**Hand-over after the visit: six-axis robot arm for laboratory plates**

The customer supplies handling equipment to builders of automated screening cells. They need a six-axis arm with a pneumatic plate gripper, bolted to the cell's table, to carry lidded microplates between instruments all day. They expect to take 1,500 a year.

**What it must do**
- Reach 605 mm from shoulder to wrist centre.
- Carry 4 kg at the tool flange, gripper included, since some builders fit their own tool.
- Turn at least 300° about its column, and make a quarter turn at full stretch with full load in 0.7 s.
- Fold until the wrist centre is within 160 mm of the shoulder axis, to serve nests beside the base.
- Return to a taught point within ±0.05 mm.
- Keep hold of a plate if air or power fails.

**What it must fit**
- Table: four M10 threads on a 150 mm square. The base, with sockets but without mating plugs, gets 270 x 220 mm.
- Mass with gripper: 32 kg at most, so that two people can place it.
- Tool flange: ISO 9409-1-31.5-4-M5.
- Plates: ANSI/SLAS footprint, 127.76 x 85.48 mm, up to 0.3 kg filled. The bottom flange is 2.4 mm high and the body above it 82.8 mm wide. The loose lid is 85.2 mm wide and hangs down to 7.4 mm above the plate's foot.
- Supply from a separate controller cabinet: 200 V, 1,150 W. Air at 0.2 to 0.39 MPa through 4 mm tube.
- No line may hang between table and forearm, where it would sweep plates off the deck.

**Surroundings:** indoor laboratory, IP40.

**Our means:** machining, sheet metal, welding, plastics moulding, printing and assembly in house. Outside suppliers cover castings, forgings, extrusions, gears, drives, electronics, heat treatment and finishing.

The designer's answer:

## What the arm has to hold

The worst case is the arm level and straight, with 4 kg at the flange. I estimate the links with their drives at 7, 4, 2.5 and 1 kg.

- **Shoulder, J2:** load 4 x 9.81 x 0.675 = 26.5 N m. Links (7 x 0.11 + 4 x 0.385 + 2.5 x 0.56 + 1 x 0.625) x 9.81 = 42.5 N m. Together 69 N m.
- **Elbow, J3:** about 27 N m by the same sum.
- **Column, J1:** inertia about 4.2 kg m² at full stretch, without the drive's own.
- **Precision:** the flange is 27 + 605 + 70 = 702 mm from the column axis. One arc minute of play there is 0.2 mm, twice the 0.1 mm band that ±0.05 mm allows.

## Decisions

**1. Strain wave reducers at all six joints.** Low-backlash planetary units with an arc minute of play miss ±0.05 mm. Ratios are set so that every motor runs near 5,670 rpm at its joint's top speed.

| Joint | Motor | Total ratio | Top speed | Rated / peak | Need |
|---|---|---|---|---|---|
| J1 | 400 W | 80 | 425°/s | 63 / 137 N m | acceleration |
| J2 | 400 W | 120 | 283°/s | 67 / 167 N m | 69 N m |
| J3 | 200 W | 110 | 309°/s | 40 / 82 N m | 27 N m |
| J4 | 100 W | 80 | 425°/s | 16 / 34 N m | 3 N m, wrist bent |
| J5 | 50 W | 104 | 327°/s | 7.8 / 28 N m | 3 N m |
| J6 | 30 W | 50 | 680°/s | 3.5 / 8.3 N m | 3.5 N m with 4 kg 89 mm off axis |

At 137 N m, J1 accelerates at 137 / 4.2 = 33 rad/s². A quarter turn takes 2 x √(1.57 / 33) = 0.44 s.

**2. Lines run inside, so J1 and J4 are hollow.** A motor in line with J1 would block the way up. It stands beside the axis instead, on a 55 mm belt centre. An acetal tube of 25 mm bore keeps the harness off the spinning shaft. J4 is built the same way. From J1 to J4 the bundle is loose cores and one air tube, clamped before and after each joint.

**3. The shoulder is a fork.** A one-sided arm with its motor in line would have no cable way through its only joint face. With two ears, the reducer drives at one and a 100 x 116 x 8 mm bearing runs at the other, round a 90 mm opening. The two supports are about 110 mm apart, so J1's peak torque loads each with 137 / 0.11 = 1.25 kN. J2's motor sits in line inside the arm's drum.

**4. The upper arm is scooped out in front.** Folded to 155°, the forearm's axis would pass about 38 mm from an unscooped arm, while the forearm is 50 mm deep from its axis. The scoop gives it about 71 mm there. The wrist centre then comes to 141 mm from J2. The arm forks again round the elbow; one cheek is loose, so that the elbow housing goes in sideways onto J3's output.

**5. The gripper sits at 45° to the flange.** With the plate level, the forearm works from 30° above level to 25° below.
- Tool straight out: J5 runs from +30° to -25°. It passes zero, where J4 and J6 line up and must spin.
- Tool straight down: J5 runs from 120° to 65°, starting on its travel limit.
- At 45°: J5 runs from 75° to 20°, clear of both.

**6. Pads hold the plate between flange and lid.** That band is 5 mm high, so the pads are 3 mm. The jaws open to 96 mm and close to 80 mm. The bought gripper closes by spring. Fingers are 4.76 mm stainless plate; at the 32 N peak their root sees 32 x 100 / 30.2 = 106 MPa, about half of 304's yield.

**7. Screws carry torque; pins only set angle.** A pilot centres each link. J2's twelve M4 on a 56 mm circle, at 3 N m and about 3.75 kN each, hold 12 x 3,750 x 0.15 x 0.028 = 189 N m against 167. But a quarter less preload, within tightening scatter, leaves 142. By the same sum J3 is left with 71 N m against 82, and J5, with M3 at 1.3 N m, with 26 against 28. So these three joints need friction shims before release. Each pin is pressed into the link, never into the reducer, whose crossed rollers would take the press force. It then slides into the output.

**8. Stops.** J1 has a soft stainless pin that bends to absorb an overrun and is then replaced. J2 and J3 meet polyurethane buffers; J5 has a pin in a groove. J4 and J6 have none.

## Making 1,500 a year

- **Seven painted structural castings and the black wrist:** A356, sand cast, T6. The base is 158 mm wide inside, behind a 100 mm top bore and an 84 mm wide hatch, so a rigid die core could not leave it. Main walls are 4 to 6 mm, draft 1.5°, machining stock 1.5 mm. Seats are masked for paint.
- **Six covers:** ABS, moulded, 2.4 mm wall, with sunk screws.
- **Closing plates:** 1.9 mm DC01, laser cut, powder coated.
- **Motor plates:** S235, laser cut, zinc plated, slotted for belt tension.
- **Valve plate and gripper bracket:** 5052-H32, laser cut; the bracket is also bent.
- **Turned pieces:** 6061 hubs and sensor adapter, acetal guide tubes, C45 tool flange, 304 stop pin.
- **Gripping pieces:** fingers laser cut and bent, shoes sawn from 6061 bar and milled, NBR pads die cut.
- **Battery board:** FR4, for the encoder backup.
- **Bought:** motors with brakes and absolute encoders, reducers, belts, pulleys, bearings, valves, connectors, gripper and collision sensor.

## Putting it together

1. Press the clocking pins into the bare links, with an anvil behind each.
2. Fit J1's reducer, motor and belt in the base. Add shoulder and guide tube.
3. Set the upper arm between the ears. Pass J2's drive in from the open side, then close it with hub and bearing.
4. Fit J3's drive and the elbow housing, then the loose cheek.
5. Build J4 as a module on the bench, with its belt tensioned. Bolt it on, and add forearm, wrist and flange.
6. Tension the other belts, draw in and clip the harness, then fit covers.
7. Mount sensor, bracket, gripper and fingers.

For service, the backup cells lie behind their own cover. They can be changed while the main cable powers the encoders. J1's motor is reached through the hatch underneath, with the arm off its table.

## Check against the brief

- **Reach 605 mm:** met, 305 + 300 mm.
- **4 kg:** missed as a continuous hold at full level stretch, 69 N m against 67 rated. Moves have 167 N m peak. The brake, whose hold is to be tested, spares only the motor. J2 needs a stronger reducer, or the customer must allow 3.7 kg there; that question is open.
- **Column turn 300°:** met, 340°.
- **Quarter turn 0.7 s:** 0.44 s calculated; to be tested.
- **Fold to 160 mm:** met, 141 mm. The tool can still strike the arm, so the controller must prevent that.
- **±0.05 mm:** to be tested.
- **Plate kept on failure:** spring-closed jaws and braked joints; spring force to be tested with 0.3 kg. The collision sensor may go slack without air and tilt the plate, so its line needs a check valve.
- **Base space:** met, 243 x 196 mm over the sockets, of 270 x 220.
- **Mass 32 kg:** not shown; 29 kg with gripper is an estimate. Add up the pieces, and weigh the first arm.
- **Table, flange and plate interfaces:** met: M10 holes on a 150 mm square, four M5 on 31.5 mm, and jaws that open to 96 mm for the 85.48 mm plate.
- **200 V, 1,150 W:** to be tested. Motor ratings add up to 1,180 W, so the controller must limit simultaneous full load.
- **Air:** the gripper's 25 N is rated at 0.3 MPa; grip at 0.2 MPa is to be tested.
- **No hanging lines from table to forearm:** met. Only the gripper's lines loop under the wrist.
- **IP40:** missed at one place. The 2 mm vent in the forearm's right cheek lets a 1 mm wire in under the cover, so it needs a fine mesh. The rest is to be tested.
- **1,500 a year:** processes chosen for it; not costed.
- **All-day work:** motor heat, reducer life and harness wear have yet to be worked out from the cell's cycle.

Weak spots still open: a full-speed J1 overrun may bring the shoulder's lug near yield, so its stress must be calculated, and lug and seat are inspected afterwards. J5's stop pin needs an impact sum and a test. J4 and J6 rely on the controller's limits; they need hard stops, or the customer's consent to go without, which we don't have.

design.py (build123d, millimetres) builds the pieces and their assembly, and ends with product, the parts list, where each made piece names the folder of its shop programs. Its other words: bodies: what moves as one, the first standing still; joins: how the copies of a body hold; joints: a tree, each at 0 in the pose drawn; couples: gears, screws, belts and cables; cables: drawn only; order: each copy with the way it comes from, and how far; show: about six seconds of the product at work; stands: false if it is held, hung or bolted down; mounted: what a wall, door or bench holds; yearly: how many are made in a year; spec: the ratings, loads, sizes and flows of such a product; drives: what moves each axis; tools: tool points with their payload. Part 1 of 5:

FILE: design.py
"""Six-axis laboratory arm, 605 mm from shoulder to wrist centre, with a pneumatic microplate gripper.

Each link is drawn in a frame of its own: Z along the link, Y along its joint axis toward the left side, X to the front of the upright arm.
"""

import math
from functools import cache
from typing import NamedTuple

from build123d import *


# ---------------------------------------------------------------- axes and pose
SHOULDER_HEIGHT, SHOULDER_OFFSET = 345, 27
ARM_LENGTH, ELBOW_OFFSET, FOREARM_LENGTH, FLANGE_REACH = 305, 10, 300, 70
TOOL_TILT = 45  # the flange looks down by this angle while the plate is level
POSE = {"J1": 104, "J2": -46.3, "J3": 108, "J4": 0, "J6": 0}
POSE["J5"] = 90 + TOOL_TILT - POSE["J2"] - POSE["J3"]
TRAVEL = {"J1": (-170, 170), "J2": (-120, 120), "J3": (-125, 155), "J4": (-270, 270), "J5": (-120, 120), "J6": (-360, 360)}
SPEED = {"J1": 425, "J2": 283, "J3": 309, "J4": 425, "J5": 327, "J6": 680}
PAYLOAD_KG, ARM_GRAMS, TOOL_GRAMS = 4, 28000, 1000

# ---------------------------------------------------------------- shop and standard sizes
STOCK, DRAFT, BLEND, LEAD_IN = 1.5, 1.5, 3, 0.5  # machining stock, draft angle, radius in a casting's corners, chamfer at a seat's mouth
WALL, THIN_WALL, COVER_WALL, COVER_GAP = 5, 4, 2.4, 0.4
THIN_SHEET, SHEET, PLATE = 1.9, 3.04, 4.76  # stock gauges
DRILL_POINT = 140
PITCH = {2: 0.4, 2.5: 0.45, 3: 0.5, 4: 0.7, 5: 0.8, 6: 1, 10: 1.5, 12: 1}
TAP_DRILL = {2.5: 2.05, 3: 2.5, 4: 3.3, 5: 4.2, 6: 5, 12: 11}
CLEAR = {2: 2.4, 2.5: 2.9, 3: 3.4, 4: 4.5, 5: 5.5, 6: 6.6, 10: 12}
HEAD = {2: 3.8, 2.5: 4.5, 3: 5.5, 4: 7, 5: 8.5, 6: 10, 10: 16}  # ISO 4762; the head is as high as the thread is thick
BUTTON = {2.5: (4.7, 1.4, 1.5), 3: (5.7, 1.65, 2), 4: (7.6, 2.2, 2.5), 6: (10.5, 3.3, 4)}  # ISO 7380: the head's diameter, its height and its key
KEY = {2: 1.5, 2.5: 2, 3: 2.5, 4: 3, 5: 4, 6: 5, 10: 8}
DOWEL, SHORT_DOWEL, SMALL_DOWEL, JAW_DOWEL, MASTER_PIN = (4, 12), (4, 8), (3, 8), (2, 8), 4  # ISO 2338; the mastering pin is a service tool
DOWEL_SLOT = (1, 0)  # straight length of a slot in which a dowel only clocks a piece
DOWEL_PRESS, DOWEL_ROOM = 0.02, 0.5  # a clocking pin's interference in its link, and the room under its tip in the reducer
DIAMOND_PLAY, DIAMOND_LAND, DIAMOND_WAIST = 0.06, 30, 0.8  # a diamond pin's head: play in its hole, degrees of each land, and width between the lands as a share of the diameter
SHAFT_KEY = {6: (2, 1.2, 2), 8: (2, 1.2, 3), 11: (4, 2.5, 4), 12: (4, 2.5, 4), 14: (5, 3, 5)}  # DIN 6885: the key's width and its depth in the shaft; thread in the shaft's end
END_WASHER = {3: (3.7, 11, 0.8), 4: (4.3, 16, 1.2), 5: (5.3, 20, 1.2)}  # bore, outside, thickness
SLOT_WASHER, TOOTH_WASHER, EARTH_NUT = (4.3, 12, 1), (4.3, 8, 0.5), (4, 7, 3.2)  # ISO 7093, DIN 6798 pressed flat, ISO 4032
LARGE_BUFFER, SMALL_BUFFER, BUFFER_DISC = (25, 12, 6, 10), (15, 8, 4, 8), 1.5  # polyurethane on a steel disc: diameter, height, thread, stud
CLIP_BAND, CLIP_WIDE, CLIP_TAB, CLIP_THREAD = 1.2, 10, 8, 4  # nylon P-clips
# Each clip is the stock size just under its bundle, and so squeezes it: the trunk's 14 lines gather into 13.2, the elbow's 10 into 11.5, the wrist's 8 into 9.9, and J6's two into 5.6
TRUNK_D, ELBOW_CLIP_D, BRANCH_D, PAIR_D = 12.7, 11.1, 9.5, 4.8
BUSH, TIE, TIE_HEAD, TIE_Z = (18.4, BRANCH_D, 12), (2.5, 1), 4, -18  # the rubber bush that grips the harness in J4; the tie that binds J6's leads to its encoder
PANEL_HOLE, PANEL_NUT = 12.3, (12, 14, 3)  # M12 x 1 fittings: thread, across flats and height of their counter nut
ON_FACE = (Align.CENTER, Align.CENTER, Align.MIN)
UNDER_FACE = (Align.CENTER, Align.CENTER, Align.MAX)
UP, DOWN, LEFT, RIGHT, FRONT, BACK = (0, 0, 1), (0, 0, -1), (0, 1, 0), (0, -1, 0), (1, 0, 0), (-1, 0, 0)


class Bearing(NamedTuple):
    """A deep groove ball bearing."""
    bore: float
    od: float
    width: float
    grams: float


class Reducer(NamedTuple):
    """A closed strain wave unit. Its flange's input side lies on z = 0, and the output looks up."""
    size: int
    ratio: int
    rated: float
    peak: float
    grams: tuple  # housing, flexspline, wave generator
    od: float  # flange: diameter, thickness, bolt circle, screws, thread
    flange: float
    pcd: float
    count: int
    thread: float
    body: float  # spigot on both sides of the flange, h7, and its depth on the input side
    depth: float
    out: float  # output: diameter, height of its face, bolt circle, screws, thread
    rise: float
    out_pcd: float
    out_count: int
    out_thread: float
    shaft: float  # input shaft: diameter, bore, end below z = 0
    bore: float
    stub: float
    back_pcd: float = 0  # threads in the input cover, for a motor or its pillars
    back_thread: float = 0
    back_angles: tuple = (45, 135, 225, 315)
    sunk: float = 0  # depth of the flange's counterbores
    step: float = 2  # the output stands this far above the housing, and centres the next link
    tilt: float = 0  # moment that the output bearing may carry, where that decides its size
    clip: float = 0  # radius of a cable clip's thread in the input cover
    bearing: Bearing = None  # two of them carry a solid input shaft against its belt: one in the input cover, one in the output
    slotted: bool = True  # the output has a radial slot for the link's dowel, or else a round hole for its diamond pin

    @property
    def dowel(self):
        return DOWEL if self.out_thread == 4 else SMALL_DOWEL

    @property
    def journal(self):
        """The input shaft inside the case; a solid one steps down to its pulley's seat."""
        return self.bearing.bore if self.bearing else self.shaft


class Motor(NamedTuple):
    """An AC servo motor with a 24 V spring brake and an absolute encoder. Its face lies on z = 0, and the shaft looks up."""
    watts: int
    rated: float
    grams: int
    body: float
    stator: float
    length: float
    pilot: float
    shaft: float
    shaft_length: float
    pcd: float
    count: int
    thread: float
    flange: float  # thickness of a flange with through holes; 0 where the face is tapped
    brake: float
    encoder: float
    plugs: float  # from the face to the middle between the two plugs


class Belt(NamedTuple):
    """A toothed belt from a reducer's pulley at the origin to a motor's pulley on +X."""
    form: str
    pitch: float
    width: float
    teeth: int
    driven: int
    driver: int
    land: float  # pitch line above the pulley's tips, tooth depth, back above the pitch line
    tooth: float
    back: float

    def radius(self, teeth):
        return teeth * self.pitch / (2 * math.pi)

    @property
    def centres(self):
        big, small = self.radius(self.driven), self.radius(self.driver)
        free = self.teeth * self.pitch - math.pi * (big + small)
        return (free + math.sqrt(free**2 - 8 * (big - small) ** 2)) / 4


class Support(NamedTuple):
    """A thin section bearing in a link, on a flanged hub in the cheek opposite the reducer."""
    bore: float
    od: float
    width: float
    grams: int
    step: float  # hub: length of its shoulder and of its pilot, flange diameter and thickness, cable bore, bolt circle, thread
    pilot: float
    flange: float
    thick: float
    way: float
    pcd: float
    thread: float
    play: float = 0.03  # of the pilot in its seat
    mouth: float = LEAD_IN  # chamfer at both ends of the cable bore


class Cut(NamedTuple):
    """A machined feature. Each place lies at its mouth, with Z pointing out of the metal."""
    kind: str  # drill, tap, ream, spot (flat drill), pocket, seat (a fitting bore or slot with a lead-in), arc (a curved groove) or face
    places: list
    d: float
    depth: float
    size: tuple = (0, 0)  # a pocket's or face's straight lengths between its round corners; an arc's radius, and its angle to each side of X


def face(way, x=0, y=0, z=0, turn=0):
    """A place on a face that looks along way."""
    return Plane((x, y, z), LEFT if way[0] else FRONT, way).location * Rot(0, 0, turn)


def ring(place, pcd, count, start=0):
    return [place * Rot(0, 0, start + 360 * k / count) * Pos(pcd / 2, 0, 0) for k in range(count)]


def lifted(places, height):
    return [place * Pos(0, 0, height) for place in places]


def flipped(places, height=0):
    return [place * Pos(0, 0, height) * Rot(180, 0, 0) for place in places]


def floor(kind, places, d, height, size=(0, 0)):
    """A cut that is given by its floor, and clears the metal up to height above it."""
    return Cut(kind, lifted(places, height), d, height, size)


def polar(radius, angle):
    return radius * math.cos(math.radians(angle)), radius * math.sin(math.radians(angle))


def clip_eye(d):
    """The middle of a P-clip's loop, from the seat of its screw; Z runs along what it holds."""
    return face(LEFT, -d / 2 - CLIP_TAB, 0, d / 2 + CLIP_BAND)


def tilted(x, y, z, angle):
    """A place on a face that leans from the level toward the front."""
    return Pos(x, y, z) * Rot(0, angle, 0)


def buffer_threads(places, buffer):
    return Cut("tap", places, buffer[2], buffer[3] + 1.5 * PITCH[buffer[2]])


def clocking(r, place):
    """The dowel that clocks a link on a reducer's output, midway between two screws. Z of the place looks out of the output."""
    return ring(place, r.out_pcd, 1, 180 + 180 / r.out_count)


def dowel_slot(places, dowel, room=1):
    """Its dowel is free along X, toward the pilot or the other dowel that locates the piece."""
    return Cut("seat", places, dowel[0] + PILOT_PLAY, dowel[1] / 2 + room, DOWEL_SLOT)


def clocking_hole(r, place, depth):
    """The pin is pressed into the link, so that no press force passes the reducer's bearing."""
    return Cut("ream", flipped(clocking(r, place)), r.dowel[0] - DOWEL_PRESS, depth)


def clocking_seat(r):
    """What the pin slides into, in the reducer's output."""
    places, (d, length) = clocking(r, face(UP, z=r.rise)), r.dowel
    return dowel_slot(places, r.dowel, DOWEL_ROOM) if r.slotted else Cut("seat", places, d, length / 2 + DOWEL_ROOM)


def hole_and_slot(hole, slot):
    """What takes a pair of dowels in the piece that is put on them."""
    in_line = Plane(slot.position, hole.position - slot.position, Plane(slot).z_dir).location
    return {"dowel hole": Cut("ream", [hole], DOWEL[0], DOWEL[1] / 2 + 1), "dowel slot": dowel_slot([in_line], DOWEL)}


# ---------------------------------------------------------------- drives
J1_REDUCER = Reducer(25, 80, 63, 137, (1600, 370, 260), 126, 8, 115, 12, 4, 100, 14, 85, 19, 56, 12, 4, 38, 32, 23, 76, 5, (60, 135, 225, 300), tilt=258)
J2_REDUCER = Reducer(25, 120, 67, 167, (1200, 370, 240), 112, 8, 101, 12, 4, 90, 16, 72, 22, 56, 12, 4, 24, 0, 10, 70, 5, step=5, clip=37)
J3_REDUCER = Reducer(20, 100, 40, 82, (570, 190, 95), 94, 6, 84, 12, 3, 74, 5, 58, 18, 42, 8, 4, 12, 0, 16, bearing=Bearing(15, 24, 5, 7))  # 6802
J4_REDUCER = Reducer(17, 50, 16, 34, (550, 100, 135), 82, 7, 73, 8, 3, 64, 14, 50, 18, 40, 8, 3, 27, 22, 23, 54, 3, (65, 140, 220, 295))
J5_REDUCER = Reducer(14, 100, 7.8, 28, (235, 90, 38), 68, 5, 61, 8, 3, 54, 0.5, 44, 19.5, 36, 6, 3, 8, 0, 6.5, bearing=Bearing(10, 15, 4, 1.8))  # 6700
J6_REDUCER = Reducer(11, 50, 3.5, 8.3, (160, 36, 20), 52, 9, 45, 6, 2.5, 37, 10, 28, 11, 13.5, 4, 3, 10, 0, 6.5, 30.5, 2.5, sunk=3, slotted=False)
PAD_WAY = {"J2": 36, "J3": 26, "J5": 20}  # cored holes in the pads that the solid outputs bolt to
RUN, BEARING_LIP = 0.05, 0.5  # running gap inside a bought unit; the lip that an input bearing's outer ring stops on
# The hollow units of J1 and J4 have their two input bearings too, and the direct drives use their motors'; these are undrawn
MOTOR_400 = Motor(400, 1.27, 1600, 60, 62, 110, 50, 14, 25, 70, 4, 5, 7, 50, 40, 100)
MOTOR_200 = Motor(200, 0.64, 1150, 58, 50, 92, 22, 11, 20, 42, 3, 4, 0, 50, 40, 82)
MOTOR_100 = Motor(100, 0.32, 600, 40, 44, 85, 20, 8, 18, 30, 4, 3, 0, 38, 27, 76)
MOTOR_50 = Motor(50, 0.16, 400, 38, 28, 66, 20, 8, 11.5, 30, 4, 3, 0, 36, 25, 57)
MOTOR_30 = Motor(30, 0.095, 180, 25, 27, 66, 18, 6, 12, 30.5, 4, 2.5, 3, 23, 23, 36)
MOTOR_PILOT, ENCODER_LONG, PLUG = 2, 18, (6, 8, 7)  # a plug's height, length and width
SHAFT_STEP, SHOULDER_OUT, END_GAP, HUB_WEB = 2, 0.5, 0.5, 2  # a shaft is thicker up to its shoulder, just outside the case, and ends short of its pulley's face; web under a direct drive's screw
J1_BELT = Belt("HTD 5M", 5, 9, 52, 30, 30, 0.57, 2.1, 1.1)
J3_BELT = Belt("HTD 3M", 3, 9, 131, 33, 30, 0.38, 1.15, 0.8)
J4_BELT = Belt("GT2", 2, 6, 69, 48, 30, 0.25, 0.75, 0.4)
J5_BELT = Belt("GT2", 2, 6, 111, 26, 25, 0.25, 0.75, 0.4)
PULLEY_RIM, PULLEY_PLAY, TENSION_TRAVEL = 0.7, 0.3, 3
# The hidden belts of J1 and J4 are tensioned from outside: a set screw through the wall pushes the tail of the motor plate, and one strand is plucked through a window in it
J1_JACK, J1_TAIL, J1_PLUCK = (6, 30), 58, (17, -22, 9)  # to 55 N a strand, 350 Hz; thread and length, the tail's reach from the axis, the window's place and diameter
J4_JACK, J4_TAIL, J4_PLUCK = (4, 20), 28, (10, 16, 6)  # to 25 N a strand, 950 Hz
JACK_BOSS = 2.5  # diameter of a jack screw's boss, in threads
KEYED_HUB = {8: 13, 11: 19, 12: 20, 14: 24}  # a keyed pulley's hub for each bore, with a wall over its keyway
CLAMP_WALL, CLAMP_LONG, CLAMP_SLIT, CLAMP_SCREW = 7, 7.5, 1, (3, 12)  # the slit hubs of the pulleys on hollow shafts
J2_SUPPORT = Support(100, 116, 8, 116, 2, 11, 134, 5, 90, 126, 4, play=0.1, mouth=2)
J3_SUPPORT = Support(50, 65, 7, 51, 2, 7, 84, 4, 42, 75, 4, play=0.5)  # the cheek is loose, so this hub floats: its bearing centres it before its screws are tightened
J5_SUPPORT = Support(40, 52, 7, 32, 1.5, 5, 68, 3, 34, 61, 3)
HUB_OVER, PILOT_PLAY = 1, 0.03  # a hub's pilot is larger than its bearing; play of J2's and the tool's pilots
JOURNAL_FIT, FLOAT, TUBE_PLAY = 0.02, 0.5, 0.15  # interference of a hub in its bearing (m5), room behind the outer ring, play of an acetal spigot

# ---------------------------------------------------------------- skins
# Rows: Z, back, front, half width, fullness (0 is an ellipse, 1 nearly a rectangle), tilt of the section.
ELLIPSE_POLES = [(1, 0.3314), (0.8657, 0.6314)]  # inner poles of a quarter ellipse, as a Bezier curve
SHOULDER_ROWS = [(172, -98, 98, 98, 0, 0), (226, -98, 97, 98, 0, 0), (238, -96, 91, 98, 0.02, 0), (250, -92, 79, 99, 0.1, 1), (266, -88, 76, 101, 0.23, 5), (292, -78, 86, 106, 0.44, 12), (320, -63, 97, 110, 0.59, 18), (SHOULDER_HEIGHT, -52, 106, 111, 0.64, 21)]
ARM_ROWS = [(0, -76, 76, 59, 0.95, 0), (40, -70, 69, 59, 0.93, 0), (82, -61, 58, 59, 0.85, 0), (115, -60, 53, 66, 0.77, 0), (150, -64, 50, 81, 0.7, 0), (190, -69, 50, 91, 0.69, 0), (240, -71, 57, 94, 0.7, 0), (ARM_LENGTH, -68, 68, 93, 0.7, 0)]
SCOOP_ROWS = [(18, 76, 176, 42, 0.25, 0), (62, 51, 151, 45, 0.28, 0), (90, 32.5, 132.5, 51, 0.28, 0), (127, 14.5, 114.5, 59, 0.25, 0), (170, 9.5, 109.5, 56.5, 0.62, 0), (220, -13, 87, 54, 0.78, 0)]  # at J3 = 155 it stays 71 from J4's axis at the valve plate, and 63 at the wrist; forearm, plug, clip and tool lines keep inside that
ELBOW_ROWS = [(0, -67, 67, 51, 0.93, 0), (45, -71, 50, 51, 0.88, 0), (97, -67, 42, 51, 0.83, 0), (182, -60, 40, 51, 0.8, 0)]
FOREARM_ROWS = [(-126, -50, 50, 51, 0.8, 0), (-60, -49, 49, 51, 0.72, 0), (0, -47.5, 47.5, 51, 0.65, 0)]
SKINS = {"shoulder": (SHOULDER_ROWS, (False, True), 7), "arm": (ARM_ROWS, (True, True), 12), "scoop": (SCOOP_ROWS, (False, False), 12), "elbow": (ELBOW_ROWS, (True, False), 8), "forearm": (FOREARM_ROWS, (False, True), 20)}  # rows, ends that are barrels, step

# ---------------------------------------------------------------- base
BASE_TOP, BASE_R, BASE_WAIST, BASE_WALL, BASE_DECK, BASE_FLOOR = 175, 98, 85, 6, 10, 12
FOOT, FOOT_CORNER, FOOT_HIGH, LEDGE_HIGH, LEDGE_FROM = 178, 14, 23, 16, 62
BOLT_SQUARE, BOLT, BOLT_LONG, WASHER = 150, 10, 30, (10.5, 20, 2)
TABLE_TOP = BOLT_LONG - WASHER[2] - LEDGE_HIGH  # the foot bolts go this deep into the table, and end at z = 0
BOX_BACK, BOX_WIDE, BOX_TOP, BOX_RIM = -127, 116, 171, 12
HATCH_X, HATCH_SIZE, HATCH_LAP, HATCH_DEEP = -17, (154, 84), 10, 5
# J1's stop is a soft stainless pin, whose shank bends to take up an overrun; after a hit it is changed, and lug and seat are inspected
STOP_RADIUS, STOP_BOSS, STOP_D, STOP_HIGH, STOP_SCREW = 109, 24, 12, 15, (6, 6)  # the screw closes the thread that a bent pin is drawn by
STOP_SEAT, STOP_SUNK, STOP_FREE, STOP_PLAY, STOP_WALL = 18, 45, 10, 0.03, 5  # the shank stands free in the seat's mouth, and the foot fills the rest
STOP_LOCK, STOP_LOCK_Z = (5, 8), 156  # a set screw behind the battery cover keeps the foot
WEB_X, WEB_FROM, POST_X, POST_D, FLOOR_WAY = -107, 68, -111, 9, (-117, 29, 8)  # battery compartment, and the hole for its lead
BOARD_SIZE, BOARD_THICK, BOARD_CORNER, BOARD_HOLES, BOARD_SPOT = (68, 28), 1.6, 2, (48, 20), (29, 123)  # it stands upright beside the stop's boss, at this y and z
CELL_SOCKETS, CELL_PLUG_HIGH, FEED_SOCKET = [(-30.5, y) for y in (-8, 0, 8)], 8, (30.5, 0)  # on the board: a keyed socket for each cell, and one for the encoders
PACK_SPOT, PACK_EARS, CELL_D, CELL_L = (-18, 97.5), [(-21, -29), (-6, -29)], 14.5, 50.5  # three AA cells, each with its own leads and plug
MAIN_SOCKET, MAIN_SOCKET_SHELL, MAIN_SOCKET_FLANGE, MAIN_SOCKET_HOLES = (16, 42), (46, 32), (58, 46), (50, 39)  # y and z on the rear plate
MAIN_SOCKET_TAIL, SOCKET_TAIL, ELBOW_STUD = 10, 10, 7
USER_SOCKET, AIR_INLET, EARTH_STUD = (-23, 54), (-23, 32), (-39, 32)
BASE_EARTH_AT = face(BACK, -110, -38, WEB_FROM - 6)
PILLAR_1, PILLAR_2, PILLAR_4, CLIP_PILLAR = (5, 8, 30, 8), (3, 5.5, 10, 6), (3, 5.5, 25, 6), (CLIP_THREAD, 7, 60, 6)  # thread, across flats, length, stud

J1_REDUCER_AT = face(UP, z=BASE_TOP)
J1_PILLARS = [face(DOWN, *polar(J1_REDUCER.back_pcd / 2, 180 + a), BASE_TOP - J1_REDUCER.depth) for a in J1_REDUCER.back_angles]
J1_PLATE_AT = face(UP, z=BASE_TOP - J1_REDUCER.depth - PILLAR_1[2] - PLATE, turn=180)
J1_PLATE = [(-J1_TAIL, -12), (-36, -41), (87, -41), (87, 41), (-36, 41), (-J1_TAIL, 12)]
J1_JACK_AT = face(FRONT, J1_TAIL + J1_JACK[1], 0, J1_PLATE_AT.position.Z + PLATE / 2)
J1_MOTOR_AT = J1_PLATE_AT * Pos(J1_BELT.centres, 0, 0)
J1_BELT_AT = J1_PLATE_AT * Pos(0, 0, 20)
J1_CLIP_AT = face(DOWN, -2, -28, turn=-90)  # under the motor plate
REAR_PLATE_AT = face(BACK, BOX_BACK)  # its X runs along the base's Y, its Y downward
REAR_PLATE_FROM, REAR_SEAM, REAR_SCREW_Y = 4, 70, 52  # the connector plate lies below the seam and the battery cover above it
PANEL_SCREWS, LID_SCREWS = ([(y * REAR_SCREW_Y, z) for y in (-1, 1) for z in rows] for rows in ((10, 62), (78, 138, 164)))
HATCH_AT = face(DOWN, HATCH_X, 0, HATCH_DEEP)
HATCH_SCREWS = [(x * (HATCH_SIZE[0] / 2 - 10), y * (HATCH_SIZE[1] + HATCH_LAP) / 2) for x in (-1, 0, 1) for y in (-1, 1)]
BOARD_AT, PACK_AT = face(BACK, POST_X, *BOARD_SPOT, turn=90), face(BACK, POST_X, *PACK_SPOT)
BOARD_POSTS, PACK_POSTS, PACK_REST = [BOARD_AT * p for p in GridLocations(*BOARD_HOLES, 2, 2).locations], [PACK_AT * Pos(*p) for p in PACK_EARS], PACK_AT * Pos(0, CELL_D)
FOOT_BOLTS = [face(UP, p.position.X, p.position.Y, LEDGE_HIGH) for p in GridLocations(BOLT_SQUARE, BOLT_SQUARE, 2, 2).locations]
STOP_AT = face(UP, -STOP_RADIUS, 0, BASE_TOP)
BASE_CUTS = {
    "mounting face": floor("face", [face(DOWN, HATCH_X)], 50, 2, (260, 220)),
    "hatch recess": floor("pocket", [HATCH_AT], 12.7, HATCH_DEEP, tuple(s + 2 * HATCH_LAP - 11.7 for s in HATCH_SIZE)),
    "hatch threads": Cut("tap", [HATCH_AT * Pos(*p) for p in HATCH_SCREWS], 3, 8),
    "bolt holes": Cut("drill", flipped(FOOT_BOLTS, -LEDGE_HIGH), CLEAR[BOLT], LEDGE_HIGH + 5),
    "reference holes": Cut("ream", [face(DOWN, 45, y, 0) for y in (-78, 78)], 6, 8),
    "top face": floor("face", [face(UP, -10, 0, BASE_TOP)], 50, 4.5, (240, 220)),
    "reducer seat": Cut("seat", [J1_REDUCER_AT], J1_REDUCER.body, BASE_DECK + 1),
    "reducer threads": Cut("tap", ring(J1_REDUCER_AT, J1_REDUCER.pcd, J1_REDUCER.count), J1_REDUCER.thread, BASE_DECK + 1.5),
    "stop seat": Cut("seat", [STOP_AT], STOP_SEAT, STOP_SUNK),
    "rear face": floor("face", [face(BACK, BOX_BACK, 0, BASE_TOP / 2)], 50, 4.5, (130, 190)),
    "rear plate threads": Cut("tap", [face(BACK, BOX_BACK, y, z) for y, z in PANEL_SCREWS + LID_SCREWS], 3, 7),
    "stop lock thread": Cut("tap", [face(BACK, BOX_BACK, 0, STOP_LOCK_Z)], STOP_LOCK[0], -BOX_BACK - STOP_RADIUS - STOP_SEAT / 2 + 2),
    "post faces": floor("spot", [*BOARD_POSTS, *PACK_POSTS, PACK_REST], POST_D + 1, 3),
    "earth face": floor("spot", [BASE_EARTH_AT], 9, 3),
    "earth thread": Cut("tap", [BASE_EARTH_AT], 4, 8),
    "post threads": Cut("tap", BOARD_POSTS + PACK_POSTS, 3, 8),
    "rear bolt ledges": floor("pocket", [face(BACK, -LEDGE_FROM, y * 80.5, LEDGE_HIGH + 6.35) for y in (-1, 1)], 12.7, 29, (30, 0)),
    "jack spot": floor("spot", lifted([J1_JACK_AT], 5), 9, 3),
    "jack thread": Cut("tap", lifted([J1_JACK_AT], 5), J1_JACK[0], J1_JACK[1] / 2 + 7),
    "front bolt ledges": floor("pocket", [face(FRONT, LEDGE_FROM, y * 80.5, LEDGE_HIGH + 6.35) for y in (-1, 1)], 12.7, 29, (30, 0)),
}

# ---------------------------------------------------------------- shoulder
SKIRT_FROM, SHELF_Z, SHOULDER_DECK = BASE_TOP + 1.5, 232, 8
EAR_LEFT, EAR_RIGHT, EAR_WALL, EAR_SEAM = 61, -62, 6, 86
EAR_COVER_FROM = {1: 307, -1: 272}  # the right cover is longer, to let the bearing hub in
EAR_SCREW_R, HUB_SCREW_R, EAR_SCREW_ANGLES, EAR_BOSS = 58, 53, (-10, 90, 190), 12
EAR_FLARE = [(86, 0), (115, 7.5), (150, 22.5), (215, 37.5)]  # radius from J2, and how far the ears give way to the arm there
RAMP = [(-120, 167), (-30, SHELF_Z)]  # the rear of the skirt falls away, so that J2 reaches its full travel
RIB_ANGLES, CAP_SEAT_Z = (0, 45, 145, 180, 215, 315), SHELF_Z - 4  # ribs tie the deck to the shelf and the skirt, and make a box of them
J2_BUFFERS = [tilted(46.6, y, 248, 15) for y in (-43, 43)] + [tilted(-54.6, y, 210.4, -35) for y in (-36, 36)]  # the arm meets them within a degree past its limits
PEDESTAL_D, PEDESTAL_HIGH = LARGE_BUFFER[0], 21  # the cast bosses under the two front buffers
LUG_TO, LUG_FROM, LUG_HIGH, LUG_ROOT, LUG_TIP = 115, 185, 22, 22, 12
PAD_Y, PAD_Z, PAD_HOLES, PAD_WIDE = 100, 201, 24, 15
FLOOR_WINDOW, CAP_LAP, CAP_PCD = 66, 3, 76  # a capped window lets the driver reach J1's screws
J1_TUBE, J1_TUBE_PCD = (30, 25, 48, 33, 78), 41  # outside, bore, collar, spigot, length
J1_OUTPUT_Z = BASE_TOP + J1_REDUCER.rise
J1_OUTPUT_SCREWS = ring(face(UP, z=J1_OUTPUT_Z + SHOULDER_DECK), J1_REDUCER.out_pcd, J1_REDUCER.out_count)
J2_OUTPUT_Y, J2_PILOT, EAR_PAD, J2_HUB_Y = 65, 3, 9, -71
J2_DOWEL_PROUD = 2.5  # the pilot enters first and centres the output; the dowel then only clocks it, in a radial slot
J2_MASTER = polar(58, 45)  # a pin through ear and drum finds J2's zero


def on_j2(way, y):
    return face(way, SHOULDER_OFFSET, y, SHOULDER_HEIGHT)


J2_OUTPUT_SCREWS = ring(on_j2(LEFT, J2_OUTPUT_Y + EAR_PAD), J2_REDUCER.out_pcd, J2_REDUCER.out_count)
J2_HUB_AT = on_j2(RIGHT, J2_HUB_Y)
EAR_SPOTS = [(SHOULDER_OFFSET + x, SHOULDER_HEIGHT + z) for x, z in (polar(EAR_SCREW_R, a) for a in EAR_SCREW_ANGLES)]
HUB_PILLARS = [J2_HUB_AT * Pos(*polar(HUB_SCREW_R, a), J2_SUPPORT.thick) for a in EAR_SCREW_ANGLES]
EAR_SCREWS = {1: [face(LEFT, x, EAR_SEAM, z) for x, z in EAR_SPOTS], -1: lifted(HUB_PILLARS, PILLAR_2[2])}
SHOULDER_CUTS = {
    "skirt face": floor("face", [face(DOWN, z=SKIRT_FROM)], 50, 4.5, (240, 220)),
    "deck face": floor("pocket", [face(DOWN, z=J1_OUTPUT_Z - 1.5)], J1_REDUCER.body + 3, 2.5),
    "J1 pilot": Cut("seat", [face(DOWN, z=J1_OUTPUT_Z - 1.5)], J1_REDUCER.out, 1.5),
    "tube seat": Cut("seat", [face(DOWN, z=J1_OUTPUT_Z)], J1_TUBE[3], SHOULDER_DECK + 2),
    "J1 screw holes": Cut("drill", flipped(J1_OUTPUT_SCREWS, -SHOULDER_DECK), CLEAR[4], SHOULDER_DECK + 2),
    "J1 dowel hole": clocking_hole(J1_REDUCER, face(UP, z=J1_OUTPUT_Z), SHOULDER_DECK + STOCK),
    "tube threads": Cut("tap", ring(face(DOWN, z=J1_OUTPUT_Z), J1_TUBE_PCD, 2), 3, SHOULDER_DECK + 3),
    "cap seat": floor("pocket", [face(UP, z=CAP_SEAT_Z)], FLOOR_WINDOW + 2 * CAP_LAP + 1, SHELF_Z - CAP_SEAT_Z),
    "cap screw seats": floor("pocket", [face(UP, z=CAP_SEAT_Z, turn=90)], 12.7, SHELF_Z - CAP_SEAT_Z, (CAP_PCD, 0)),
    "window": Cut("pocket", [face(UP, z=CAP_SEAT_Z)], FLOOR_WINDOW, WALL + 1),
    "cap threads": Cut("tap", ring(face(UP, z=CAP_SEAT_Z), CAP_PCD, 2, 90), 3, WALL + 1),
    "J1 screw face": floor("pocket", [face(UP, z=J1_OUTPUT_Z + SHOULDER_DECK)], FLOOR_WINDOW - 1, 2),
    "left cover face": floor("pocket", [face(LEFT, 15, EAR_SEAM, EAR_COVER_FROM[1] + 70)], 19.05, 27, (220, 140 - 19.05)),
    "left cover threads": Cut("tap", EAR_SCREWS[1], 3, 8),
    "J2 screw face": floor("pocket", [on_j2(LEFT, J2_OUTPUT_Y + EAR_PAD)], J2_REDUCER.out, 2),
    "J2 screw holes": Cut("drill", J2_OUTPUT_SCREWS, CLEAR[4], EAR_PAD + 1.2),
    "J2 mastering hole": Cut("ream", [face(LEFT, SHOULDER_OFFSET + J2_MASTER[0], EAR_LEFT + EAR_WALL + STOCK, SHOULDER_HEIGHT + J2_MASTER[1])], MASTER_PIN, EAR_WALL + 3),
    "right cover face": floor("pocket", [face(RIGHT, 15, -EAR_SEAM, EAR_COVER_FROM[-1] + 85)], 19.05, 27, (220, 170 - 19.05)),
    "hub face": floor("pocket", [J2_HUB_AT], J2_SUPPORT.flange + 1, EAR_SEAM + J2_HUB_Y),
    "hub seat": Cut("seat", [J2_HUB_AT], J2_SUPPORT.od + HUB_OVER, EAR_RIGHT - J2_HUB_Y + 1),
    "hub threads": Cut("tap", ring(J2_HUB_AT, J2_SUPPORT.pcd, 4, 45), J2_SUPPORT.thread, 10.5),
    "J2 reducer face": floor("pocket", [on_j2(RIGHT, J2_OUTPUT_Y - J2_PILOT)], J2_REDUCER.body + 3, 2.5),
    "J2 pilot": Cut("seat", [on_j2(RIGHT, J2_OUTPUT_Y - J2_PILOT)], J2_REDUCER.out + PILOT_PLAY, J2_PILOT),
    "J2 dowel hole": clocking_hole(J2_REDUCER, on_j2(LEFT, J2_OUTPUT_Y), SHORT_DOWEL[1] - J2_DOWEL_PROUD),
    "accessory pads": floor("pocket", [face(LEFT, 0, PAD_Y, PAD_Z), face(RIGHT, 0, -PAD_Y, PAD_Z)], 19.05, 2, (PAD_HOLES, 0)),
    "accessory threads": Cut("tap", ring(face(LEFT, 0, PAD_Y, PAD_Z), PAD_HOLES, 2) + ring(face(RIGHT, 0, -PAD_Y, PAD_Z), PAD_HOLES, 2), 4, 6),
    "buffer threads": buffer_threads(J2_BUFFERS, LARGE_BUFFER),
}

# ---------------------------------------------------------------- upper arm
CHEEK_IN, ARM_SEAM, ARM_COVER_FROM = 53, 71, 134
CHEEK_SPLIT, CHEEK_FROM, CHEEK_SEAT, CHEEK_END_Y = -46, 107, -59, -65  # the cheek's lower end is milled with its dowel holes, since it comes close to the arm's step
BRIDGE = [(-90, 146), (-45, 186), (-12, 209)]  # the back of the bridge clears the elbow at J3 = -125
J3_BUFFERS = [tilted(-16.7, y, 199, -31) for y in (-20, 20)] + [tilted(-3.7, 38, 194.9, 64)]  # the elbow meets them within a degree past its limits, the front one with a solid corner
RIDGE_FROM = 182
J3_MASTER = 48  # a pin through cheek and elbow, this far beyond the axis, finds J3's zero
ARM_SPOTS, ARM_BOSS = [(60, ARM_LENGTH), (-60, ARM_LENGTH), (33, 163), (-53, 163)], 10
ARM_LIP, ARM_WINDOW_D, ARM_WINDOW = 2.5, 108, [(-42, 146), (22, 146), (34, 185), (39, 235), (48, 290), (-50, 290), (-57, 235), (-53, 175)]
CHEEK_BOLTS, CHEEK_DOWELS = [(-10, 198), (-42, 120), (12, 119)], [(9, 140), (-52, 132)]
DRUM_FACE, DRUM_WALL = -58, 8
CHEEK_CLIP_AT, CLIP_BOSS = face(RIGHT, BRANCH_D / 2 + CLIP_TAB, -66, 204), 12
LEAD_CLIP_AT, ARM_EARTH_AT = face(RIGHT, -33, -60, 226), face(RIGHT, 28, -60, 260)
J2_REDUCER_AT = face(LEFT, y=J2_OUTPUT_Y - J2_REDUCER.rise)
J2_MOTOR_AT = J2_REDUCER_AT * Pos(0, 0, -J2_REDUCER.depth) * Rot(0, 0, 180)
J2_SEAT_Y = J2_OUTPUT_Y - J2_REDUCER.rise + J2_REDUCER.flange
J3_OUTPUT_Y, J3_BOSS, J3_BOSS_Y, J3_MOTOR_Y, J3_BELT_Y, J3_BELT_ANGLE = 38, 104, 43, 52, 67, 99.5
J3_REDUCER_AT = face(RIGHT, 0, J3_OUTPUT_Y + J3_REDUCER.rise, ARM_LENGTH)
J3_SEAT_AT = face(LEFT, 0, J3_OUTPUT_Y + J3_REDUCER.rise - J3_REDUCER.flange, ARM_LENGTH)
J3_BELT_AT = face(LEFT, 0, J3_BELT_Y, ARM_LENGTH, J3_BELT_ANGLE)
J3_MOTOR_AT = J3_BELT_AT * Pos(J3_BELT.centres, 0, J3_MOTOR_Y - J3_BELT_Y)
J3_MOTOR_SCREWS = [J3_MOTOR_AT * Pos(*polar(MOTOR_200.pcd / 2, a), 6) for a in (60, 180, 300)]
J3_HUB_AT = face(RIGHT, 0, CHEEK_SEAT, ARM_LENGTH)
ARM_SCREWS = {side: [face((0, side, 0), x, side * ARM_SEAM, z) for x, z in ARM_SPOTS] for side in (1, -1)}
ARM_CUTS = {
    "cover face": floor("pocket", [face(LEFT, 0, ARM_SEAM, ARM_COVER_FROM + 130)], 19.05, 5, (170, 260 - 19.05)),
    "cover threads": Cut("tap", ARM_SCREWS[1], 3, 8),
    "J3 flange face": floor("pocket", [J3_SEAT_AT], J3_REDUCER.od + 2, 11),
    "J3 reducer seat": Cut("seat", [J3_SEAT_AT], J3_REDUCER.body, 7),
    "J3 reducer threads": Cut("tap", ring(J3_SEAT_AT, J3_REDUCER.pcd, J3_REDUCER.count), 3, 8.5),
    "belt track": floor("pocket", [J3_MOTOR_AT * Pos(-30, 0, 6)], 36, 13, (60 + TENSION_TRAVEL, 0)),
    "motor pilot slot": Cut("pocket", [J3_MOTOR_AT * Pos(0, 0, 6)], MOTOR_200.pilot + 0.2, 8, (TENSION_TRAVEL, 0)),
    "motor screw faces": floor("pocket", J3_MOTOR_SCREWS, SLOT_WASHER[1] + 1, 13, (TENSION_TRAVEL, 0)),
    "motor screw slots": Cut("pocket", J3_MOTOR_SCREWS, CLEAR[4], 8, (TENSION_TRAVEL, 0)),
    "J2 reducer threads": Cut("tap", ring(face(LEFT, y=J2_SEAT_Y + DRUM_WALL), J2_REDUCER.pcd, J2_REDUCER.count), 4, DRUM_WALL + 3),
    "J2 mastering hole": Cut("ream", [face(LEFT, J2_MASTER[0], ARM_ROWS[0][3] + 0.5, J2_MASTER[1])], MASTER_PIN, 6),
    "cheek face": floor("pocket", [face(RIGHT, 0, CHEEK_SPLIT, CHEEK_FROM + 60)], 19.05, 20, (150, 120 - 19.05)),
    "cheek threads": Cut("tap", [face(RIGHT, x, CHEEK_SPLIT, z) for x, z in CHEEK_BOLTS], 5, 9),
    "cheek dowel holes": Cut("ream", [face(RIGHT, x, CHEEK_SPLIT, z) for x, z in CHEEK_DOWELS], DOWEL[0], 6),
    "motor face": floor("pocket", flipped([J3_MOTOR_AT]), MOTOR_200.body + 1, 2, (TENSION_TRAVEL, 0)),
    "drum face": floor("pocket", [face(RIGHT, y=DRUM_FACE)], J2_SUPPORT.od + 8, 2),
    "bearing seat": Cut("seat", [face(RIGHT, y=DRUM_FACE)], J2_SUPPORT.od, J2_SUPPORT.width + FLOAT),
    "reducer way": Cut("pocket", [face(RIGHT, y=DRUM_FACE + J2_SUPPORT.width + FLOAT)], J2_REDUCER.od + 1, 5),
    "J2 flange face": floor("pocket", [face(RIGHT, y=J2_SEAT_Y)], J2_REDUCER.od + 0.6, 2),
    "J2 reducer seat": Cut("pocket", [face(RIGHT, y=J2_SEAT_Y)], J2_REDUCER.body, DRUM_WALL + 1),
    "buffer threads": buffer_threads(J3_BUFFERS, SMALL_BUFFER),
}
CHEEK_CUTS = {
    "joint face": floor("face", [face(LEFT, 0, CHEEK_SPLIT, 160)], 50, 2, (150, 130)),
    "lower end": floor("pocket", [face(LEFT, 0, CHEEK_END_Y, CHEEK_FROM + COVER_GAP - 10)], 20, CHEEK_SPLIT - CHEEK_END_Y, (124, 0)),
    **hole_and_slot(*[face(LEFT, x, CHEEK_SPLIT, z) for x, z in CHEEK_DOWELS]),
    "bolt holes": Cut("drill", [face(LEFT, x, CHEEK_SPLIT, z) for x, z in CHEEK_BOLTS], CLEAR[5], 15),
    "cover face": floor("pocket", [face(RIGHT, 0, -ARM_SEAM, ARM_COVER_FROM + 130)], 19.05, 5, (170, 260 - 19.05)),
    "cover threads": Cut("tap", ARM_SCREWS[-1], 3, 8),
    "bolt faces": floor("spot", [face(RIGHT, x, CHEEK_SEAT + 1, z) for x, z in CHEEK_BOLTS], 10, 13),
    "hub face": floor("pocket", [J3_HUB_AT], J3_SUPPORT.flange + 2, 2),
    "hub seat": Cut("seat", [J3_HUB_AT], J3_SUPPORT.od + HUB_OVER, 7),
    "hub threads": Cut("tap", ring(J3_HUB_AT, J3_SUPPORT.pcd, 4, 45), J3_SUPPORT.thread, 7.5),
    "clip faces": floor("spot", [CHEEK_CLIP_AT, LEAD_CLIP_AT, ARM_EARTH_AT], 16, 2),
    "clip threads": Cut("tap", [CHEEK_CLIP_AT, LEAD_CLIP_AT, ARM_EARTH_AT], CLIP_THREAD, 9),
    "J3 mastering hole": Cut("ream", [J3_HUB_AT * Pos(0, J3_MASTER, 0.5)], MASTER_PIN, 8),
}

# ---------------------------------------------------------------- elbow and J4 housing
ELBOW_SEAM, J4_SEAM, J4_GAP, ELBOW_FACE, ELBOW_PAD = 97, 177, 1, -50, 6
STRIP_X, STRIP_Z, STRIP_LONG, STRIP_HOLES = -72, 48, 76, 56
CORNER_FILL, CORNER_SCREWS, CORNER_GRIP, CORNER_DOWELS = 60, 70, 22, [(-42, -25), (42, 25)]
J4_DECK, J4_TUBE, J4_TUBE_PCD, J4_TUBE_TURN = 8, (20.6, 18, 34, 22, 66), 28.5, 112.5
J4_MASTER = (43, -35)  # the forearm's right face meets a pin here at J4's zero
J4_EARTH_AT, J4_CLIP_AT = face(DOWN, -10, 23), face(DOWN, -21, -7, turn=-90)  # under the motor plate


def on_j4(way, z, turn=0):
    return face(way, -ELBOW_OFFSET, 0, z, turn)


J4_OUTPUT_Z = J4_SEAM + J4_GAP + 1.5
J4_SEAT_Z = J4_OUTPUT_Z - J4_REDUCER.rise
J4_REDUCER_AT = on_j4(UP, J4_SEAT_Z)
J4_PILLARS = flipped([J4_REDUCER_AT * Pos(*polar(J4_REDUCER.back_pcd / 2, 180 + a)) for a in J4_REDUCER.back_angles], -J4_REDUCER.depth)
J4_PLATE_AT = on_j4(UP, J4_SEAT_Z - J4_REDUCER.depth - PILLAR_4[2] - SHEET, 180)
J4_PLATE = [(-J4_TAIL, -21), (-19, -30), (28, -30), (46, -12), (46, 12), (28, 30), (-19, 30), (-J4_TAIL, 21)]
J4_JACK_AT = face(FRONT, J4_TAIL + J4_JACK[1] - ELBOW_OFFSET, 0, J4_PLATE_AT.position.Z + SHEET / 2)
J4_MOTOR_AT = J4_PLATE_AT * Pos(J4_BELT.centres, 0, 0)
J4_BELT_AT = J4_PLATE_AT * Pos(0, 0, 14.5)
J4_CORNERS = [on_j4(UP, ELBOW_SEAM) * p for p in GridLocations(CORNER_SCREWS, CORNER_SCREWS, 2, 2).locations]
J4_DOWELS = [on_j4(UP, ELBOW_SEAM) * Pos(*p) for p in CORNER_DOWELS]
J3_OUTPUT_SCREWS = ring(face(RIGHT, y=J3_OUTPUT_Y - ELBOW_PAD), J3_REDUCER.out_pcd, J3_REDUCER.out_count)
ELBOW_CUTS = {
    "front face": floor("face", [on_j4(UP, ELBOW_SEAM)], 50, 4, (130, 120)),
    "corner threads": Cut("tap", J4_CORNERS, 4, 10),
    "dowel holes": Cut("ream", J4_DOWELS, DOWEL[0], 6),
    "reducer recess": floor("pocket", [face(LEFT, y=J3_OUTPUT_Y + 1.5)], J3_BOSS + 4, 12),
    "J3 pilot": Cut("seat", [face(LEFT, y=J3_OUTPUT_Y + 1.5)], J3_REDUCER.out, 1.5),
    "J3 screw holes": Cut("drill", flipped(J3_OUTPUT_SCREWS, -ELBOW_PAD), CLEAR[4], ELBOW_PAD + 2),
    "J3 dowel hole": clocking_hole(J3_REDUCER, face(RIGHT, y=J3_OUTPUT_Y), ELBOW_PAD + STOCK),
    "side face": floor("pocket", [face(RIGHT, y=ELBOW_FACE)], J3_SUPPORT.od + 8, 2),
    "bearing seat": Cut("seat", [face(RIGHT, y=ELBOW_FACE)], J3_SUPPORT.od, J3_SUPPORT.width + FLOAT),
    "cable way": Cut("pocket", [face(RIGHT, y=ELBOW_FACE + J3_SUPPORT.width + FLOAT)], J3_SUPPORT.od - 4, 5),
    "J3 screw face": floor("pocket", [face(RIGHT, y=J3_OUTPUT_Y - ELBOW_PAD)], 54, 2),
    "J3 mastering hole": Cut("ream", [face(RIGHT, 0, ELBOW_FACE - STOCK, J3_MASTER)], MASTER_PIN, 6),
    "accessory strip": floor("pocket", [face(BACK, STRIP_X, 0, STRIP_Z)], 19.05, 4, (STRIP_LONG, 0)),
    "accessory threads": Cut("tap", ring(face(BACK, STRIP_X, 0, STRIP_Z), STRIP_HOLES, 2), 3, 5),
}

J4_HOUSING_CUTS = {
    "rear face": floor("face", [on_j4(DOWN, ELBOW_SEAM)], 50, 4, (130, 120)),
    **hole_and_slot(*flipped(J4_DOWELS)),
    "screw holes": Cut("drill", flipped(J4_CORNERS), CLEAR[4], CORNER_GRIP + 1),
    "front face": floor("face", [on_j4(UP, J4_SEAM)], 50, 4, (130, 120)),
    "flange recess": floor("pocket", [J4_REDUCER_AT], J4_REDUCER.od + 4, J4_SEAM - J4_SEAT_Z),
    "reducer seat": Cut("seat", [J4_REDUCER_AT], J4_REDUCER.body, J4_DECK + 1),
    "reducer threads": Cut("tap", ring(J4_REDUCER_AT, J4_REDUCER.pcd, J4_REDUCER.count), 3, J4_DECK + 1),
    "screw wells": floor("spot", lifted(J4_CORNERS, CORNER_GRIP), 8, J4_SEAM - ELBOW_SEAM - CORNER_GRIP),
    "J4 mastering hole": Cut("ream", [on_j4(UP, J4_SEAM) * Pos(*J4_MASTER)], MASTER_PIN, 6),
    "jack thread": Cut("tap", lifted([J4_JACK_AT], 4), J4_JACK[0], J4_JACK[1] / 2 + 5.5),
}

# ---------------------------------------------------------------- forearm; its origin is the wrist centre
FOREARM_BACK = J4_SEAM + J4_GAP - FOREARM_LENGTH
FORK_IN, FOREARM_SEAM, BULKHEAD = 28, 33, 6.5
THROAT, THROAT_WALL = [(-60, -71), (-24, -48), (24, -48), (60, -71)], 5.5
THROAT_WINDOW = 46  # a plugged window lets the driver reach J4's screws
FOREARM_SPOTS = [(x * 42, -114) for x in (-1, 1)] + [polar(39.5, 90 + a * 38) for a in (-1, 1)]
VALVE_X, VALVE_Z, VALVE_PLATE, VALVE_WINDOW, VALVE_SCREWS = -44, -93, (48, 52), (38, 43), (41, 45)
VALVE_PORTS = [(-10, y) for y in (-16.5, -7.5, 2, 11.5)]  # on the valve plate; the first is plugged
SIGNAL_SOCKET, PLUG_AIM, PORT_AIM, MANIFOLD, VALVE = (10.2, 12.6), 172, -27, (13, 39, 10), (6.3, 33, 11)
SUPPLY_PORT, EXHAUST_PORT, VALVE_SOCKET, MANIFOLD_WING = (3, -2.75), (3, -12), (12.5, -9), (17, 1.5)  # under the manifold's wing, which ends at this x and y
GALLERY, GALLERY_DEEP, GALLERY_OFF, PORT_STUD, FITTING_LONG, VALVE_SOCKET_SIZE = 1.5, 4.5, 1.6, 4, 12, (5, 10, 5)  # the air's ways: bore, depth, and offset from the outlets' row
J5_BELT_Y, J5_BELT_ANGLE, J5_OUTPUT_Y = 43, 78.5, 18.5
J5_STOP_R, J5_STOP_PIN, J5_STOP_OVER = 34, (6, 10), 1  # a pin in the right cheek, kept by the hub's flange, runs in a groove of the wrist, which ends so many degrees past the limits
J5_STOP_AT, FOREARM_EARTH_AT = face(RIGHT, 0, -FOREARM_SEAM, -J5_STOP_R), face(RIGHT, 18, -FOREARM_SEAM, -51)
DRESS_D, DRESS_CLIP_AT = 9.5, face(BACK, -48.3, -29, -99, turn=-90)  # the clips of the four lines to the gripper, which gather into 9.7; the first lies beside the valve plate
PAIR_CLIP_AT = face(RIGHT, -18, -FOREARM_SEAM, -51)  # it holds J6's leads under the right cover
J5_MARK, CHEEK_VENT = face(BACK, -40, FORK_IN + 1, 27), face(RIGHT, -43, -FOREARM_SEAM, -50)  # an index line on the left cheek's rim, and a small vent through the right cheek
J4_OUTPUT_AT = face(UP, z=J4_OUTPUT_Z - FOREARM_LENGTH)
J4_OUTPUT_SCREWS = ring(J4_OUTPUT_AT * Pos(0, 0, BULKHEAD), J4_REDUCER.out_pcd, J4_REDUCER.out_count)
J5_REDUCER_AT = face(RIGHT, y=J5_OUTPUT_Y + J5_REDUCER.rise, turn=-J5_BELT_ANGLE)  # one of its screws lies midway between the belt's strands
J5_SEAT_AT = face(LEFT, y=FOREARM_SEAM, turn=J5_BELT_ANGLE)
J5_BELT_AT = face(LEFT, y=J5_BELT_Y, turn=J5_BELT_ANGLE)
J5_MOTOR_AT = J5_BELT_AT * Pos(J5_BELT.centres, 0, FOREARM_SEAM - J5_BELT_Y)
J5_PLATE_SLOTS = [(-26.5, 0), (26.5, 0), (0, 26.5)]
J5_PLATE = [(-34, -6), (-14, -17), (14, -17), (34, -6), (34, 6), (8, 32), (-8, 32), (-34, 6)]
J5_HUB_AT = face(RIGHT, y=-FOREARM_SEAM)
VALVE_PLATE_AT = face(BACK, VALVE_X, 0, VALVE_Z)  # its X runs along the forearm's Y, its Y toward the elbow
FOREARM_SCREWS = {side: [face((0, side, 0), x, side * FOREARM_SEAM, z) for x, z in FOREARM_SPOTS] for side in (1, -1)}
FOREARM_CUTS = {
    "side faces": floor("face", [face((0, side, 0), 0, side * FOREARM_SEAM, -38) for side in (1, -1)], 50, 2, (110, 190)),
    "cover threads": Cut("tap", FOREARM_SCREWS[1] + FOREARM_SCREWS[-1], 2.5, 6),
    "J5 reducer seat": Cut("seat", [J5_SEAT_AT], J5_REDUCER.body, 6),
    "J5 reducer threads": Cut("tap", ring(J5_SEAT_AT, J5_REDUCER.pcd, J5_REDUCER.count), 3, 6),
    "motor plate threads": Cut("tap", [J5_MOTOR_AT * Pos(*p) for p in J5_PLATE_SLOTS], 3, 6),
    "hub seat": Cut("seat", [J5_HUB_AT], J5_SUPPORT.od + HUB_OVER, 6),
    "hub threads": Cut("tap", ring(J5_HUB_AT, J5_SUPPORT.pcd, 4, 45), 3, 6),
    "stop pin hole": Cut("ream", [J5_STOP_AT], J5_STOP_PIN[0], 6),
    "clip and earth threads": Cut("tap", [PAIR_CLIP_AT, FOREARM_EARTH_AT], CLIP_THREAD, 7),
    "rear face": floor("face", [face(DOWN, z=FOREARM_BACK)], 50, 4, (110, 80)),
    "J4 pilot": Cut("seat", [face(DOWN, z=FOREARM_BACK)], J4_REDUCER.out, 1.5),
    "tube seat": Cut("seat", flipped([J4_OUTPUT_AT]), J4_TUBE[3], BULKHEAD + 2),
    "J4 screw holes": Cut("drill", flipped(J4_OUTPUT_SCREWS, -BULKHEAD), CLEAR[3], BULKHEAD + 2),
    "J4 dowel hole": clocking_hole(J4_REDUCER, J4_OUTPUT_AT, SMALL_DOWEL[1] / 2),
    "tube threads": Cut("tap", flipped(ring(J4_OUTPUT_AT, J4_TUBE_PCD, 2, J4_TUBE_TURN)), 2.5, BULKHEAD + 3),
    "plug face": floor("spot", [face(UP, z=THROAT[1][1])], 50, 2),
    "plug seat": Cut("spot", [face(UP, z=THROAT[1][1])], THROAT_WINDOW, 8),
    "J4 screw face": floor("spot", [J4_OUTPUT_AT * Pos(0, 0, BULKHEAD)], THROAT_WINDOW, 2),
    "valve plate recess": floor("pocket", [VALVE_PLATE_AT], 6.35, 6.5, tuple(s + 0.6 - 6.35 for s in VALVE_PLATE)),
    "valve window": Cut("pocket", [VALVE_PLATE_AT], 6.35, 8, tuple(s - 6.35 for s in VALVE_WINDOW)),
    "valve plate threads": Cut("tap", [VALVE_PLATE_AT * p for p in GridLocations(*VALVE_SCREWS, 2, 2).locations], 2.5, 6),
    "clip face": floor("pocket", [DRESS_CLIP_AT * Pos(-CLIP_TAB, 0)], 12.7, 3, (2 * CLIP_TAB, 0)),
    "clip thread": Cut("tap", [DRESS_CLIP_AT], CLIP_THREAD, 7.5),
    "index line": Cut("pocket", [J5_MARK], 1.191, 3, (3.5, 0)),
    "vent": Cut("drill", [CHEEK_VENT], 2, FOREARM_SEAM - FORK_IN + 0.5),
}

# ---------------------------------------------------------------- wrist and flange
WRIST_R, WRIST_SIDE, WRIST_PAD, J6_SEAT_Z = 44, 26.5, 4, 46.5
J6_REDUCER_AT = face(UP, z=J6_SEAT_Z)
J6_MOTOR_AT = face(UP, z=J6_SEAT_Z - J6_REDUCER.depth)
J5_OUTPUT_SCREWS = ring(face(RIGHT, y=J5_OUTPUT_Y - WRIST_PAD), J5_REDUCER.out_pcd, J5_REDUCER.out_count)
WRIST_CUTS = {
    "side faces": floor("face", [face((0, side, 0), y=side * WRIST_SIDE) for side in (1, -1)], 50, 2, (100, 100)),
    "reducer recess": floor("pocket", [face(LEFT, y=J5_OUTPUT_Y + 1.5)], J5_REDUCER.body + 3, WRIST_SIDE - J5_OUTPUT_Y - 1.5),
    "J5 pilot": Cut("seat", [face(LEFT, y=J5_OUTPUT_Y + 1.5)], J5_REDUCER.out, 1.5),
    "J5 screw holes": Cut("drill", flipped(J5_OUTPUT_SCREWS, -WRIST_PAD), CLEAR[3], WRIST_PAD + 2),
    "J5 dowel hole": clocking_hole(J5_REDUCER, face(RIGHT, y=J5_OUTPUT_Y), WRIST_PAD + STOCK),
    "bearing seat": Cut("seat", [face(RIGHT, y=-WRIST_SIDE)], J5_SUPPORT.od, J5_SUPPORT.width + FLOAT),
    "cable way": Cut("pocket", [face(RIGHT, y=J5_SUPPORT.width + FLOAT - WRIST_SIDE)], J5_SUPPORT.od - 3, 4),
    "J5 screw face": floor("spot", [face(RIGHT, y=J5_OUTPUT_Y - WRIST_PAD)], 44, 2),
    "stop groove": Cut("arc", [face(RIGHT, y=-WRIST_SIDE, turn=-90)], J5_STOP_PIN[0] + 1, 4, (J5_STOP_R, TRAVEL["J5"][1] + J5_STOP_OVER - math.degrees(0.5 / J5_STOP_R))),
    "nose face": floor("face", [J6_REDUCER_AT], 50, 3, (40, 40)),
    "J6 reducer seat": Cut("seat", [J6_REDUCER_AT], J6_REDUCER.body, 17),
    "J6 reducer threads": Cut("tap", ring(J6_REDUCER_AT, J6_REDUCER.pcd, J6_REDUCER.count), 2.5, 7),
}
# ISO 9409-1-31.5-4-M5; the flange's origin is the middle of its tool face
FLANGE_BOSS, FLANGE_RECESS, FLANGE_PCD, FLANGE_PIN, FLANGE_BOSS_HIGH = 40, 20, 31.5, 5, 7
FLANGE_COLLAR, FLANGE_WEB = 52, 3.5
FLANGE_THICK = FLANGE_REACH - J6_SEAT_Z - J6_REDUCER.rise
FLANGE_CUTS = {
    "tool threads": Cut("tap", ring(face(UP), FLANGE_PCD, 4, 45), 5, 8),
    "pin hole": Cut("ream", ring(face(UP), FLANGE_PCD, 1), FLANGE_PIN, 7),
    "screw holes": Cut("drill", ring(face(UP, z=FLANGE_WEB - FLANGE_THICK), J6_REDUCER.out_pcd, J6_REDUCER.out_count), CLEAR[3], FLANGE_WEB + 0.5),
    "dowel hole": Cut("ream", clocking(J6_REDUCER, face(UP, z=FLANGE_WEB - FLANGE_THICK)), J6_REDUCER.dowel[0] - DOWEL_PRESS, FLANGE_WEB + 0.5),
}

# ---------------------------------------------------------------- tool
SENSOR_D, ADAPTER_THICK, SENSOR_HIGH, STEM_D, STEM_HIGH, SENSOR_PCD, STEM_PCD = 58, 9, 20, 36, 5, 49, 26
ADAPTER_CUTS = {
    "screw wells": Cut("spot", ring(face(UP, z=ADAPTER_THICK), FLANGE_PCD, 4, 45), 9.5, 5.5),
    "screw holes": Cut("drill", ring(face(UP, z=ADAPTER_THICK - 5.5), FLANGE_PCD, 4, 45), CLEAR[5], 4),
    "pin slot": Cut("pocket", ring(face(UP, z=ADAPTER_THICK), FLANGE_PCD, 1), FLANGE_PIN + PILOT_PLAY, ADAPTER_THICK + 1, DOWEL_SLOT),
    "sensor threads": Cut("tap", ring(face(UP, z=ADAPTER_THICK), SENSOR_PCD, 4, 45), 3, ADAPTER_THICK + 1),
    "sensor dowel holes": Cut("ream", ring(face(UP, z=ADAPTER_THICK), SENSOR_PCD, 2), SMALL_DOWEL[0], SMALL_DOWEL[1] / 2),
    "clip thread": Cut("tap", [face(RIGHT, 0, -SENSOR_D / 2, ADAPTER_THICK / 2)], CLIP_THREAD, 7.5),
}
# The gripper's frame is level, with its origin on the sensor's stem and X along the fingers.
BRACKET_TOP, BRACKET_END, BRACKET_WIDE, BEND_R = 30, 75, 40, 6
GRIPPER_X, GRIPPER_SIZE, GRIPPER_CORNER, GRIPPER_SCREWS, GRIPPER_PORTS = 57, (38, 72, 29), 10, 28, (-9, 27, 6)
GRIPPER_DOWELS = [(10, y) for y in (-11, 11)]
JAW_STROKE, JAW_RESERVE = 6.6, 1.4  # from the gripped plate, each jaw opens to a span of 96 and closes to 80
JAW_SIZE, JAW_Y, JAW_HOLES, JAW_PINS, PINION_D, RACK = (18, 22, 11), 23, (19.5, 26.5), (14.5, 31.5), 10, 7
GRIPPER_TOP = BRACKET_TOP - PLATE
GRIPPER_AT = Pos(GRIPPER_X, 0, GRIPPER_TOP)
FINGER_ROOT, FINGER_TAB, FINGER_HIGH = GRIPPER_X + JAW_SIZE[0] / 2, 11, 8
FINGER_Z, CRANK_FROM, CRANK_TO, CRANK_DROP, CRANK_R, FINGER_END = GRIPPER_TOP - GRIPPER_SIZE[2] - 6.5, 129, 143, 23, 9, 184
PLATE_X, PLATE_SIZE, PLATE_FOOT = 169, (127.76, 85.48, 14.35), -44.4  # ANSI/SLAS 1 and 2 microplate
